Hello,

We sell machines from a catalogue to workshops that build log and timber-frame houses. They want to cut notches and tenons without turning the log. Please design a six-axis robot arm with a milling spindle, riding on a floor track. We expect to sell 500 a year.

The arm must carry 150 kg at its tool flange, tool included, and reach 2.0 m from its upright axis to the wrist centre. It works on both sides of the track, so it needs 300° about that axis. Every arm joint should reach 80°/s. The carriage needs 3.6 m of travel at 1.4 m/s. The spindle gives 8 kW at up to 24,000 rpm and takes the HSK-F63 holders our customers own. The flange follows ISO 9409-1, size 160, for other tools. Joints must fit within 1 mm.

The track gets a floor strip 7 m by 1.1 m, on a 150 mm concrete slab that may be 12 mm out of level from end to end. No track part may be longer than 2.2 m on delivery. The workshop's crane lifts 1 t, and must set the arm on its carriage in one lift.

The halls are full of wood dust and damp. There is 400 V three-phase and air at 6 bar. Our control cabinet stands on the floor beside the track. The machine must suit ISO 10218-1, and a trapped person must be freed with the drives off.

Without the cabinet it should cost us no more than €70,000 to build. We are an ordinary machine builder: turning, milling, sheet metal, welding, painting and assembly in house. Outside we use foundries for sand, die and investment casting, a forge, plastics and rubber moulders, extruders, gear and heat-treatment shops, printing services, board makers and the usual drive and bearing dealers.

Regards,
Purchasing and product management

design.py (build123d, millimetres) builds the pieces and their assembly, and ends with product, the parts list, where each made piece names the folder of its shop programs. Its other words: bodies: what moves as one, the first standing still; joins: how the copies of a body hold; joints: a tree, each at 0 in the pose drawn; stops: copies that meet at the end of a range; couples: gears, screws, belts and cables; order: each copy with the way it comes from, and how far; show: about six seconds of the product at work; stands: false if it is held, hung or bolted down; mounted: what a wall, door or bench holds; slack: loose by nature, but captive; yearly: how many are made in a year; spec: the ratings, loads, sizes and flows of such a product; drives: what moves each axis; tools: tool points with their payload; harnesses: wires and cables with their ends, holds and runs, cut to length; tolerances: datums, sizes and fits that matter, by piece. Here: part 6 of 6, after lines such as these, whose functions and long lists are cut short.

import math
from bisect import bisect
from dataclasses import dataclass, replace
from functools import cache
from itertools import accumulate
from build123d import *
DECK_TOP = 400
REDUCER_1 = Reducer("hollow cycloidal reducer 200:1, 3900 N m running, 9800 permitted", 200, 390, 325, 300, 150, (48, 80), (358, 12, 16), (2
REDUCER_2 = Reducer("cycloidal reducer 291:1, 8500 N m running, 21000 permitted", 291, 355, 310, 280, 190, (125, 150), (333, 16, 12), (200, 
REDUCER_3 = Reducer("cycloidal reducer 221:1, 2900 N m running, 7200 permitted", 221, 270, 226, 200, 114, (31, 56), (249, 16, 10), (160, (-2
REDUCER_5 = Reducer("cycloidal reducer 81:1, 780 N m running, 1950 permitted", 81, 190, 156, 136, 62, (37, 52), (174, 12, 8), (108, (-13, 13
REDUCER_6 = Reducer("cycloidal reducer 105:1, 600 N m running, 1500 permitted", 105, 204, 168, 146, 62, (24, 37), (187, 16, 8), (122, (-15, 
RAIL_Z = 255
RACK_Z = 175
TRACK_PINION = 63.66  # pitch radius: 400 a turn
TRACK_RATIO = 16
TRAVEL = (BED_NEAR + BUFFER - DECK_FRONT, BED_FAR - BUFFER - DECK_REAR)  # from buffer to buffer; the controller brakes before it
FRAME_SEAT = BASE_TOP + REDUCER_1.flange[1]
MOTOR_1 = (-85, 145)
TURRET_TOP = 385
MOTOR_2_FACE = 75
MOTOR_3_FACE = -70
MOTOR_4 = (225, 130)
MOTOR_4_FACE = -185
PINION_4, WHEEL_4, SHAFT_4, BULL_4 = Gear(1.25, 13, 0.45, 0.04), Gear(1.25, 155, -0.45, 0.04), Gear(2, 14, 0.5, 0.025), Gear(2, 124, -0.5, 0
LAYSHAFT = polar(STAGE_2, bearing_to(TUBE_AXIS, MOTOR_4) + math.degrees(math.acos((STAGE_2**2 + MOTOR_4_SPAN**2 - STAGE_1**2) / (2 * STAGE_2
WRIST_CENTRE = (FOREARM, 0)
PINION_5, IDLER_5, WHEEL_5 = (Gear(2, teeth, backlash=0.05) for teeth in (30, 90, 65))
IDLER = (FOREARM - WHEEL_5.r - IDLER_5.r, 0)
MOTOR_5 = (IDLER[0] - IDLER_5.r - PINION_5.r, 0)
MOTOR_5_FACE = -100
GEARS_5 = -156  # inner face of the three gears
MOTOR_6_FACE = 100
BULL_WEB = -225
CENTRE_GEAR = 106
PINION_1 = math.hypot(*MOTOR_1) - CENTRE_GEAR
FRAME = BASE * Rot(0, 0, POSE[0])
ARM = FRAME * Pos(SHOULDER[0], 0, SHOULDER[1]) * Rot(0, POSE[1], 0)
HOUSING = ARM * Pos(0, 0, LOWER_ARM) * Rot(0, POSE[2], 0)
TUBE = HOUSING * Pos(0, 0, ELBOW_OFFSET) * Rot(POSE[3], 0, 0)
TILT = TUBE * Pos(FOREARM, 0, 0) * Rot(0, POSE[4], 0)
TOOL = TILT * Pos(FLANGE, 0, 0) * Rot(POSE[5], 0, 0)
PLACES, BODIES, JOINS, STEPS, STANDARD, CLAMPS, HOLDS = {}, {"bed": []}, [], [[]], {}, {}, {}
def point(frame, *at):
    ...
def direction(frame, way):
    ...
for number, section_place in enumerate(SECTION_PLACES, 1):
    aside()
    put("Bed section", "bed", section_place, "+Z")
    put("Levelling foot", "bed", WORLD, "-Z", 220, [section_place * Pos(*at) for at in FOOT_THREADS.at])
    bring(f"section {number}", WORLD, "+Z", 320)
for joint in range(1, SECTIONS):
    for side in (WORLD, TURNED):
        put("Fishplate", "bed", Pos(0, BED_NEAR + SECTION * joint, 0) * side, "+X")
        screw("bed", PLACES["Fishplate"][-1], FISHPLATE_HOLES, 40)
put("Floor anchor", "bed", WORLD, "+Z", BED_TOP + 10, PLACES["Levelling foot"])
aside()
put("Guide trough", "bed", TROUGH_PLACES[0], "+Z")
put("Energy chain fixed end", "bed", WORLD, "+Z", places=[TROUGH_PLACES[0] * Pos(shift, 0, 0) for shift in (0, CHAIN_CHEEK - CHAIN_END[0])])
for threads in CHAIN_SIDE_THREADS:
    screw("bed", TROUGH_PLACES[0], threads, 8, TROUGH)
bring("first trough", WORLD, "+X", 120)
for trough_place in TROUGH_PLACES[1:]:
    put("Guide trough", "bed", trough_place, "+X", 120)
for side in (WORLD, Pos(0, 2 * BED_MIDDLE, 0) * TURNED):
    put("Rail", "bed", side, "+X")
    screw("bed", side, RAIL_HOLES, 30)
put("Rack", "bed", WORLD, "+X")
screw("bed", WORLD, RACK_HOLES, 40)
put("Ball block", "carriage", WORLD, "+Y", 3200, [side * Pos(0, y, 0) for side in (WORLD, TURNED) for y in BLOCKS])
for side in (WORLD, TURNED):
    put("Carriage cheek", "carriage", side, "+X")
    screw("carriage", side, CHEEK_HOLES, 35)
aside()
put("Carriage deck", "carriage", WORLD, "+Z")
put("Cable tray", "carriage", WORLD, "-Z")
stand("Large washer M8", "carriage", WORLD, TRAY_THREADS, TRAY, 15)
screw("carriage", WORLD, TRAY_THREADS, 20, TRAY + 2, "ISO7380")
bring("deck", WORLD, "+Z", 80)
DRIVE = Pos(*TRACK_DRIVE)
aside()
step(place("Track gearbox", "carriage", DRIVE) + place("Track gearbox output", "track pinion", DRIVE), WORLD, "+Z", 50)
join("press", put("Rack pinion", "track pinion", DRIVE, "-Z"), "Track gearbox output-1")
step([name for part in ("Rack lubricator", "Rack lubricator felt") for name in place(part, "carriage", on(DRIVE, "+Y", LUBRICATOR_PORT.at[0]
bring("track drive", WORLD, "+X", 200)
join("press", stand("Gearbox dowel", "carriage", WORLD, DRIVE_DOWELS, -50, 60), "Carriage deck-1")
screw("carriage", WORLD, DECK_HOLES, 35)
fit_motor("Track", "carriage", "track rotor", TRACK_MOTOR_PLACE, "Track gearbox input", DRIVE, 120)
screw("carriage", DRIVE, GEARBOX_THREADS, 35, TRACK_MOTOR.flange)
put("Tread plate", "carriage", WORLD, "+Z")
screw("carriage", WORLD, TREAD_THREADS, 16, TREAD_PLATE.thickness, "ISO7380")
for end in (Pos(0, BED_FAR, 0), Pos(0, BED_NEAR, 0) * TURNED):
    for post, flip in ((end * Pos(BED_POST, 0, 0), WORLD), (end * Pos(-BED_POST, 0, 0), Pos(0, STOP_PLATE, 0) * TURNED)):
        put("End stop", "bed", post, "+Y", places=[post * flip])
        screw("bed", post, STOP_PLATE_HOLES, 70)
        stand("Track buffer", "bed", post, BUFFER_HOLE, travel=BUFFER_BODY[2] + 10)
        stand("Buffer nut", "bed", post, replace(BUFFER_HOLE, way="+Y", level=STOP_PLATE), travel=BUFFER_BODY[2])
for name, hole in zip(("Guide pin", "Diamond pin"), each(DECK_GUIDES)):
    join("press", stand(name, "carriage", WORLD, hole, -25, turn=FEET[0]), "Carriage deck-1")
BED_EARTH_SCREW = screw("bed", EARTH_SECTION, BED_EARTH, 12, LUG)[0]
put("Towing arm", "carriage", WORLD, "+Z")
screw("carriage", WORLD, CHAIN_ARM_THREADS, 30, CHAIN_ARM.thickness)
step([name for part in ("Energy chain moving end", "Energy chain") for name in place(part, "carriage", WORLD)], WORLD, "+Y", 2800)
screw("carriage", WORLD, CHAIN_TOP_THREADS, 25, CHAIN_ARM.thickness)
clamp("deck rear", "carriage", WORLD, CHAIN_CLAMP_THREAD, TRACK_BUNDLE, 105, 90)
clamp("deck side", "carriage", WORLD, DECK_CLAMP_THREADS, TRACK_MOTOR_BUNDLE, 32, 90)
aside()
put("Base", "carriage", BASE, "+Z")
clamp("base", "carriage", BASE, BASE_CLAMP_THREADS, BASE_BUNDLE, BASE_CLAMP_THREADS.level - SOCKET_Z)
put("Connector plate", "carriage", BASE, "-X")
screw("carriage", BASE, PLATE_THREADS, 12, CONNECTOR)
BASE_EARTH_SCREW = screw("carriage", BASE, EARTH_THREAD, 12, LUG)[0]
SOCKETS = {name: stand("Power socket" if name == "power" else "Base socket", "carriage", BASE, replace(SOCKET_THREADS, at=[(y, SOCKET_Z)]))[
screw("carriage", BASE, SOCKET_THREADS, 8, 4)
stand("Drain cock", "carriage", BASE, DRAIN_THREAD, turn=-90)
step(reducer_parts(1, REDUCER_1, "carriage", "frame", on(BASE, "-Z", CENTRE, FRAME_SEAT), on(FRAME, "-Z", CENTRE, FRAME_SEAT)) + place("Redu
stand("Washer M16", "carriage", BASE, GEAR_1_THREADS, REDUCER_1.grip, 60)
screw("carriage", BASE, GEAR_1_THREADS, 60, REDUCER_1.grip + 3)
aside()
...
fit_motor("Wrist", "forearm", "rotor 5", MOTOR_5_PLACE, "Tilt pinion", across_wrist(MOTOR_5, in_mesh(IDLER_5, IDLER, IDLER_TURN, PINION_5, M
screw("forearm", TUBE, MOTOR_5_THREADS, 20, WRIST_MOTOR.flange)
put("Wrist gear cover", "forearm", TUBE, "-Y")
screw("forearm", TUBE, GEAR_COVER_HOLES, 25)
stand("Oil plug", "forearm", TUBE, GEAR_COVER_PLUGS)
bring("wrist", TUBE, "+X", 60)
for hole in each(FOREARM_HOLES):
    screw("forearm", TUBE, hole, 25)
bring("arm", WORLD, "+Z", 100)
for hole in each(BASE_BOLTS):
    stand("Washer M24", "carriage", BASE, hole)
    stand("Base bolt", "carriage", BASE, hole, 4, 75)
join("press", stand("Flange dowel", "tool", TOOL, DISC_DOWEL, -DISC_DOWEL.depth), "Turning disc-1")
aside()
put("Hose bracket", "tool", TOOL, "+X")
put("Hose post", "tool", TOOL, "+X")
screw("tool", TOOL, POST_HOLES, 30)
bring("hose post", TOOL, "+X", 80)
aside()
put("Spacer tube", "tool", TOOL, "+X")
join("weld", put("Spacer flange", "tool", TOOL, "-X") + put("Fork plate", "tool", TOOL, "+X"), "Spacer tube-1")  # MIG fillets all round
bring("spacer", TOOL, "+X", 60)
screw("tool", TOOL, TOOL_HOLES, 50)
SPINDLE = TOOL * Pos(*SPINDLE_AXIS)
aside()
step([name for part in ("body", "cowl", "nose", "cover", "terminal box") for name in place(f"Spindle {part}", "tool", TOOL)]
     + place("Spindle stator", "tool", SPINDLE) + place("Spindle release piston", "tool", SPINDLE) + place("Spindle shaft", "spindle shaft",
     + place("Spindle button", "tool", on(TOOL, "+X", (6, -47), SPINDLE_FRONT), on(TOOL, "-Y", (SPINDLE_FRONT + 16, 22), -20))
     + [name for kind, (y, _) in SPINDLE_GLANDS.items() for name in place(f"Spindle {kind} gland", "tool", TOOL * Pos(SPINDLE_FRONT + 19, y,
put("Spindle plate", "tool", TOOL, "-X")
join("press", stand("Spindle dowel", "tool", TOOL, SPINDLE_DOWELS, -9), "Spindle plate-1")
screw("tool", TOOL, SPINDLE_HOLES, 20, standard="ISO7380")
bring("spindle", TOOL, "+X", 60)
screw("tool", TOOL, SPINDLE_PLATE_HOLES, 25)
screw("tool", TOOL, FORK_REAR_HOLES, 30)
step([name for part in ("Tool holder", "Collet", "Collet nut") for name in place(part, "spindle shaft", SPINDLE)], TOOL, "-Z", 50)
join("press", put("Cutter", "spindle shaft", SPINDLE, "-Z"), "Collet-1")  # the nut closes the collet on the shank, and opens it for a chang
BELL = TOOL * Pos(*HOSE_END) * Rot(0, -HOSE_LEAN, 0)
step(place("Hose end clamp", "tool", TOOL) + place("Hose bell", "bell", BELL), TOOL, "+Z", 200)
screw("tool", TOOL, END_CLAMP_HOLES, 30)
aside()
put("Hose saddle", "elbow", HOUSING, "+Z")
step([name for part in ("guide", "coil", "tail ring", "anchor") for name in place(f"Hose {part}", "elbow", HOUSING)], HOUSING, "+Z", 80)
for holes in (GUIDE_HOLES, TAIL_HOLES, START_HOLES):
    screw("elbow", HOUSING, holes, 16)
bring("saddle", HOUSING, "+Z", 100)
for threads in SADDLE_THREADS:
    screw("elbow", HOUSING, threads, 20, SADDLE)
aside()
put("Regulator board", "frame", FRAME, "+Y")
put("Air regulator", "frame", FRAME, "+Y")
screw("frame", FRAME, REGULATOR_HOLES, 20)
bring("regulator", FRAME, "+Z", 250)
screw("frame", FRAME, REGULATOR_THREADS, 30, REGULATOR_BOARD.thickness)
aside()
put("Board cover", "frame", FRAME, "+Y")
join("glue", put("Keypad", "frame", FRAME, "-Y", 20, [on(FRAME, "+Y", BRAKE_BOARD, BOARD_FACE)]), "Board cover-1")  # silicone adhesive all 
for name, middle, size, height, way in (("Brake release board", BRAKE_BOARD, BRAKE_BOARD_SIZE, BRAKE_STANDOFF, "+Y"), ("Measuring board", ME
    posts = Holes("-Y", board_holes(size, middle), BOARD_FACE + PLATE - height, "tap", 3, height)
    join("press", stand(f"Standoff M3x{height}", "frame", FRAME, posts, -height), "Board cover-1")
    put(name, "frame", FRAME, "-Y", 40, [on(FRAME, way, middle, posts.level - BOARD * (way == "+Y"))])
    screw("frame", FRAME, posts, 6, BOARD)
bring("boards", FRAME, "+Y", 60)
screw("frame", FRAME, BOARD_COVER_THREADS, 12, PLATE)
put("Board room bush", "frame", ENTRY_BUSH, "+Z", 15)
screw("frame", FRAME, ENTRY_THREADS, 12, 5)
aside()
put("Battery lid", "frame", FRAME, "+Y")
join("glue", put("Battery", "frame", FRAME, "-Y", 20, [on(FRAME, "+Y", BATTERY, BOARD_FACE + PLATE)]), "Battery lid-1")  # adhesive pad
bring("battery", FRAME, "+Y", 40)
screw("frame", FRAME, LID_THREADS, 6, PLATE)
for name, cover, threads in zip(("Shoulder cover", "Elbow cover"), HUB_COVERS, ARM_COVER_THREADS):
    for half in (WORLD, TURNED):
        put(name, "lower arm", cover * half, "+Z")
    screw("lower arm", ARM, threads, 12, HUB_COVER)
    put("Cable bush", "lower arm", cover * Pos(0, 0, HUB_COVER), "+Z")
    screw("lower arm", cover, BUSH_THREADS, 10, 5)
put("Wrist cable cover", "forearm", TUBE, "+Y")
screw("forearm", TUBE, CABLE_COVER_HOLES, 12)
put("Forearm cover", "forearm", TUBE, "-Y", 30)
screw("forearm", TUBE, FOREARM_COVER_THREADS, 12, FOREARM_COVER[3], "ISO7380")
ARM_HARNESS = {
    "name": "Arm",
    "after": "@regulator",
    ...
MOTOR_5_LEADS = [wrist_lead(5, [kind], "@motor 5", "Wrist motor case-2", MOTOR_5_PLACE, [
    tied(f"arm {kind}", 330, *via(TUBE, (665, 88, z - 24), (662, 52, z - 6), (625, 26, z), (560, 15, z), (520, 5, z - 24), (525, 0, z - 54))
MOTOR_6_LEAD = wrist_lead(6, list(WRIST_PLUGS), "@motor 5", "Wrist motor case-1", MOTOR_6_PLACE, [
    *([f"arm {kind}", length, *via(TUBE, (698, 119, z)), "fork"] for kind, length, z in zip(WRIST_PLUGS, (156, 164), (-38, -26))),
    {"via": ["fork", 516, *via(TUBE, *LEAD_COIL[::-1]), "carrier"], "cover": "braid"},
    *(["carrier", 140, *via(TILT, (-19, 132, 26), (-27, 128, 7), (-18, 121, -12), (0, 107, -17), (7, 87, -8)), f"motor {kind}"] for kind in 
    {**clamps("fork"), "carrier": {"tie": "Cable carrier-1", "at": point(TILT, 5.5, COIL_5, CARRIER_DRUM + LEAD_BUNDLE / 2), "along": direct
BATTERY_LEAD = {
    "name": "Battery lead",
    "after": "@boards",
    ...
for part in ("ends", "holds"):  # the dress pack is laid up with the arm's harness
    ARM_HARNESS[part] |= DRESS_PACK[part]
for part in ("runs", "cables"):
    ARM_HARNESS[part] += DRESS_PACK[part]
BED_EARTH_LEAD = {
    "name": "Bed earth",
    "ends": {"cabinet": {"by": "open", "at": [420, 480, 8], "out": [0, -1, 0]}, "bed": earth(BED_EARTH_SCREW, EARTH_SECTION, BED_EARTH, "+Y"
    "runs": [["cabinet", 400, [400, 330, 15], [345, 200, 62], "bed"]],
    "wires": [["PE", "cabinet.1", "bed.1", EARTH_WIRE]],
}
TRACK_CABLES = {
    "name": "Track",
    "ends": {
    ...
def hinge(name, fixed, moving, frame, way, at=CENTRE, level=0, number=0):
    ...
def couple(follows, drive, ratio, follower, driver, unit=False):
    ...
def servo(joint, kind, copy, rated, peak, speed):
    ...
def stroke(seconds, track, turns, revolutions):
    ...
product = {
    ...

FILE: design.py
    "joints": [
        {"name": "track", "type": "slide", "on": "bed", "moves": "carriage", "at": [0, 0, RAIL_Z], "axis": [0, 1, 0], "range": list(TRAVEL)},
        hinge("axis 1", "carriage", "frame", FRAME, "+Z", level=FRAME_SEAT, number=1),
        hinge("axis 2", "frame", "lower arm", ARM, "+Y", number=2),
        hinge("axis 3", "lower arm", "elbow", HOUSING, "+Y", number=3),
        hinge("axis 4", "elbow", "forearm", TUBE, "+X", number=4),
        hinge("axis 5", "forearm", "tilt", TILT, "+Y", number=5),
        hinge("axis 6", "tilt", "tool", TOOL, "+X", number=6),
        hinge("spindle", "tool", "spindle shaft", SPINDLE, "-Z"),
        {"name": "hose ball", "type": "ball", "on": "tool", "moves": "bell", "at": point(BELL, 0, 0, 0), "axis": direction(BELL, "+X"), "slack": True},
        hinge("track pinion", "carriage", "track pinion", DRIVE, "+Z", level=RACK_Z),
        hinge("track rotor", "carriage", "track rotor", DRIVE, "+Z", level=DECK_TOP),
        hinge("centre gear", "frame", "centre gear", FRAME, "+Z", level=FRAME_SEAT),
        hinge("rotor 1", "frame", "rotor 1", FRAME, "+Z", MOTOR_1, TURRET_TOP),
        hinge("rotor 2", "frame", "rotor 2", ARM, "+Y", level=MOTOR_2_FACE),
        hinge("rotor 3", "elbow", "rotor 3", HOUSING, "+Y", level=MOTOR_3_FACE),
        hinge("layshaft", "elbow", "layshaft", HOUSING, "+X", LAYSHAFT, BULL_WEB),
        hinge("rotor 4", "elbow", "rotor 4", HOUSING, "+X", MOTOR_4, MOTOR_4_FACE),
        hinge("tilt wheel", "forearm", "tilt wheel", TUBE, "+Y", WRIST_CENTRE, GEARS_5),
        hinge("idler", "forearm", "idler", TUBE, "+Y", IDLER, GEARS_5),
        hinge("rotor 5", "forearm", "rotor 5", TUBE, "+Y", MOTOR_5, MOTOR_5_FACE),
        hinge("rotor 6", "tilt", "rotor 6", TILT, "+X", level=MOTOR_6_FACE),
    ],
    # Just past the controller's range axis 1 meets its pin, and axes 2, 3 and 5 their dampers
    "stops": [{"joint": "track", "at": TRAVEL[1], "between": ["Carriage deck-1", "Track buffer-1"]}, {"joint": "track", "at": TRAVEL[0], "between": ["Carriage deck-1", "Track buffer-3"]}],
    "couples": [
        couple("track pinion", "track", math.degrees(1 / TRACK_PINION), "Rack pinion", "Rack", True),
        couple("track rotor", "track pinion", TRACK_RATIO, "Track gearbox input", "Track gearbox output", True),
        couple("centre gear", "axis 1", REDUCER_1.ratio * PINION_1 / CENTRE_GEAR, "Reducer 1 centre gear", "Reducer 1 carrier", True),
        couple("rotor 1", "centre gear", -CENTRE_GEAR / PINION_1, "Reducer 1 input gear", "Reducer 1 centre gear", True),
        couple("rotor 2", "axis 2", REDUCER_2.ratio, "Reducer 2 input gear", "Reducer 2 carrier", True),
        couple("rotor 3", "axis 3", -REDUCER_3.ratio, "Reducer 3 input gear", "Reducer 3 carrier", True),
        couple("layshaft", "axis 4", -BULL_4.teeth / SHAFT_4.teeth, "Roll layshaft", "Roll bull wheel"),
        couple("rotor 4", "layshaft", -WHEEL_4.teeth / PINION_4.teeth, "Roll pinion", "Roll wheel"),
        couple("tilt wheel", "axis 5", REDUCER_5.ratio, "Reducer 5 input shaft", "Reducer 5 carrier", True),
        couple("idler", "tilt wheel", -WHEEL_5.teeth / IDLER_5.teeth, "Tilt idler", "Tilt wheel"),
        couple("rotor 5", "idler", -IDLER_5.teeth / PINION_5.teeth, "Tilt pinion", "Tilt idler"),
        couple("rotor 6", "axis 6", REDUCER_6.ratio, "Reducer 6 input gear", "Reducer 6 carrier", True),
    ],
    "drives": [
        servo("track", "Track", 1, 3500, 9000, 1600),
        servo("axis 1", "Main", 1, 3600, 9000, 100),
        servo("axis 2", "Main", 2, 8500, 14000, 90),  # rated as its reducer; top speed is reached with part of the torque
        servo("axis 3", "Elbow", 1, 2900, 6000, 90),  # likewise
        servo("axis 4", "Roll", 1, 740, 1800, 150),
        servo("axis 5", "Wrist", 2, 740, 1800, 120),
        servo("axis 6", "Wrist", 1, 400, 1000, 190),
        {"joint": "spindle", "by": ["Spindle stator-1", "Spindle shaft-1"], "rated": 6.4, "peak": 8, "speed": 144000},
    ],
    "tools": [{"on": "Turning disc-1", "at": point(TOOL, 0, 0, 0), "payload_kg": 150}],
    "harnesses": [ARM_HARNESS, *MOTOR_5_LEADS, MOTOR_6_LEAD, BATTERY_LEAD, BED_EARTH_LEAD, TRACK_CABLES],
    "tolerances": {"together": [["Fork plate", "Spindle plate"], ["Elbow housing", "Gear case cover"]]},
    "order": STEPS[0],
    "mounted": [name for name in BODIES["bed"] if name.startswith(("Levelling foot", "Floor anchor", "Guide trough"))],
    "stands": False,
    "show": [
        stroke(1.3, 1000, (-1, -9, 31, 6, -16, -19), 4),
        stroke(1, 1000, (10, -23, 58, 19, -18, -34), 8),
        stroke(1.6, -1050, (10, -23, 58, 19, -18, -34), 14),
        stroke(1.1, -900, (-16, -9, 28, -8, -18, 46), 18),
        stroke(1, 0, (0, 0, 0, 0, 0, 0), 21),
    ],
    "spec": {"grams": 2000000},  # the arm's 900 kg, and an estimate for track, carriage and spindle
}
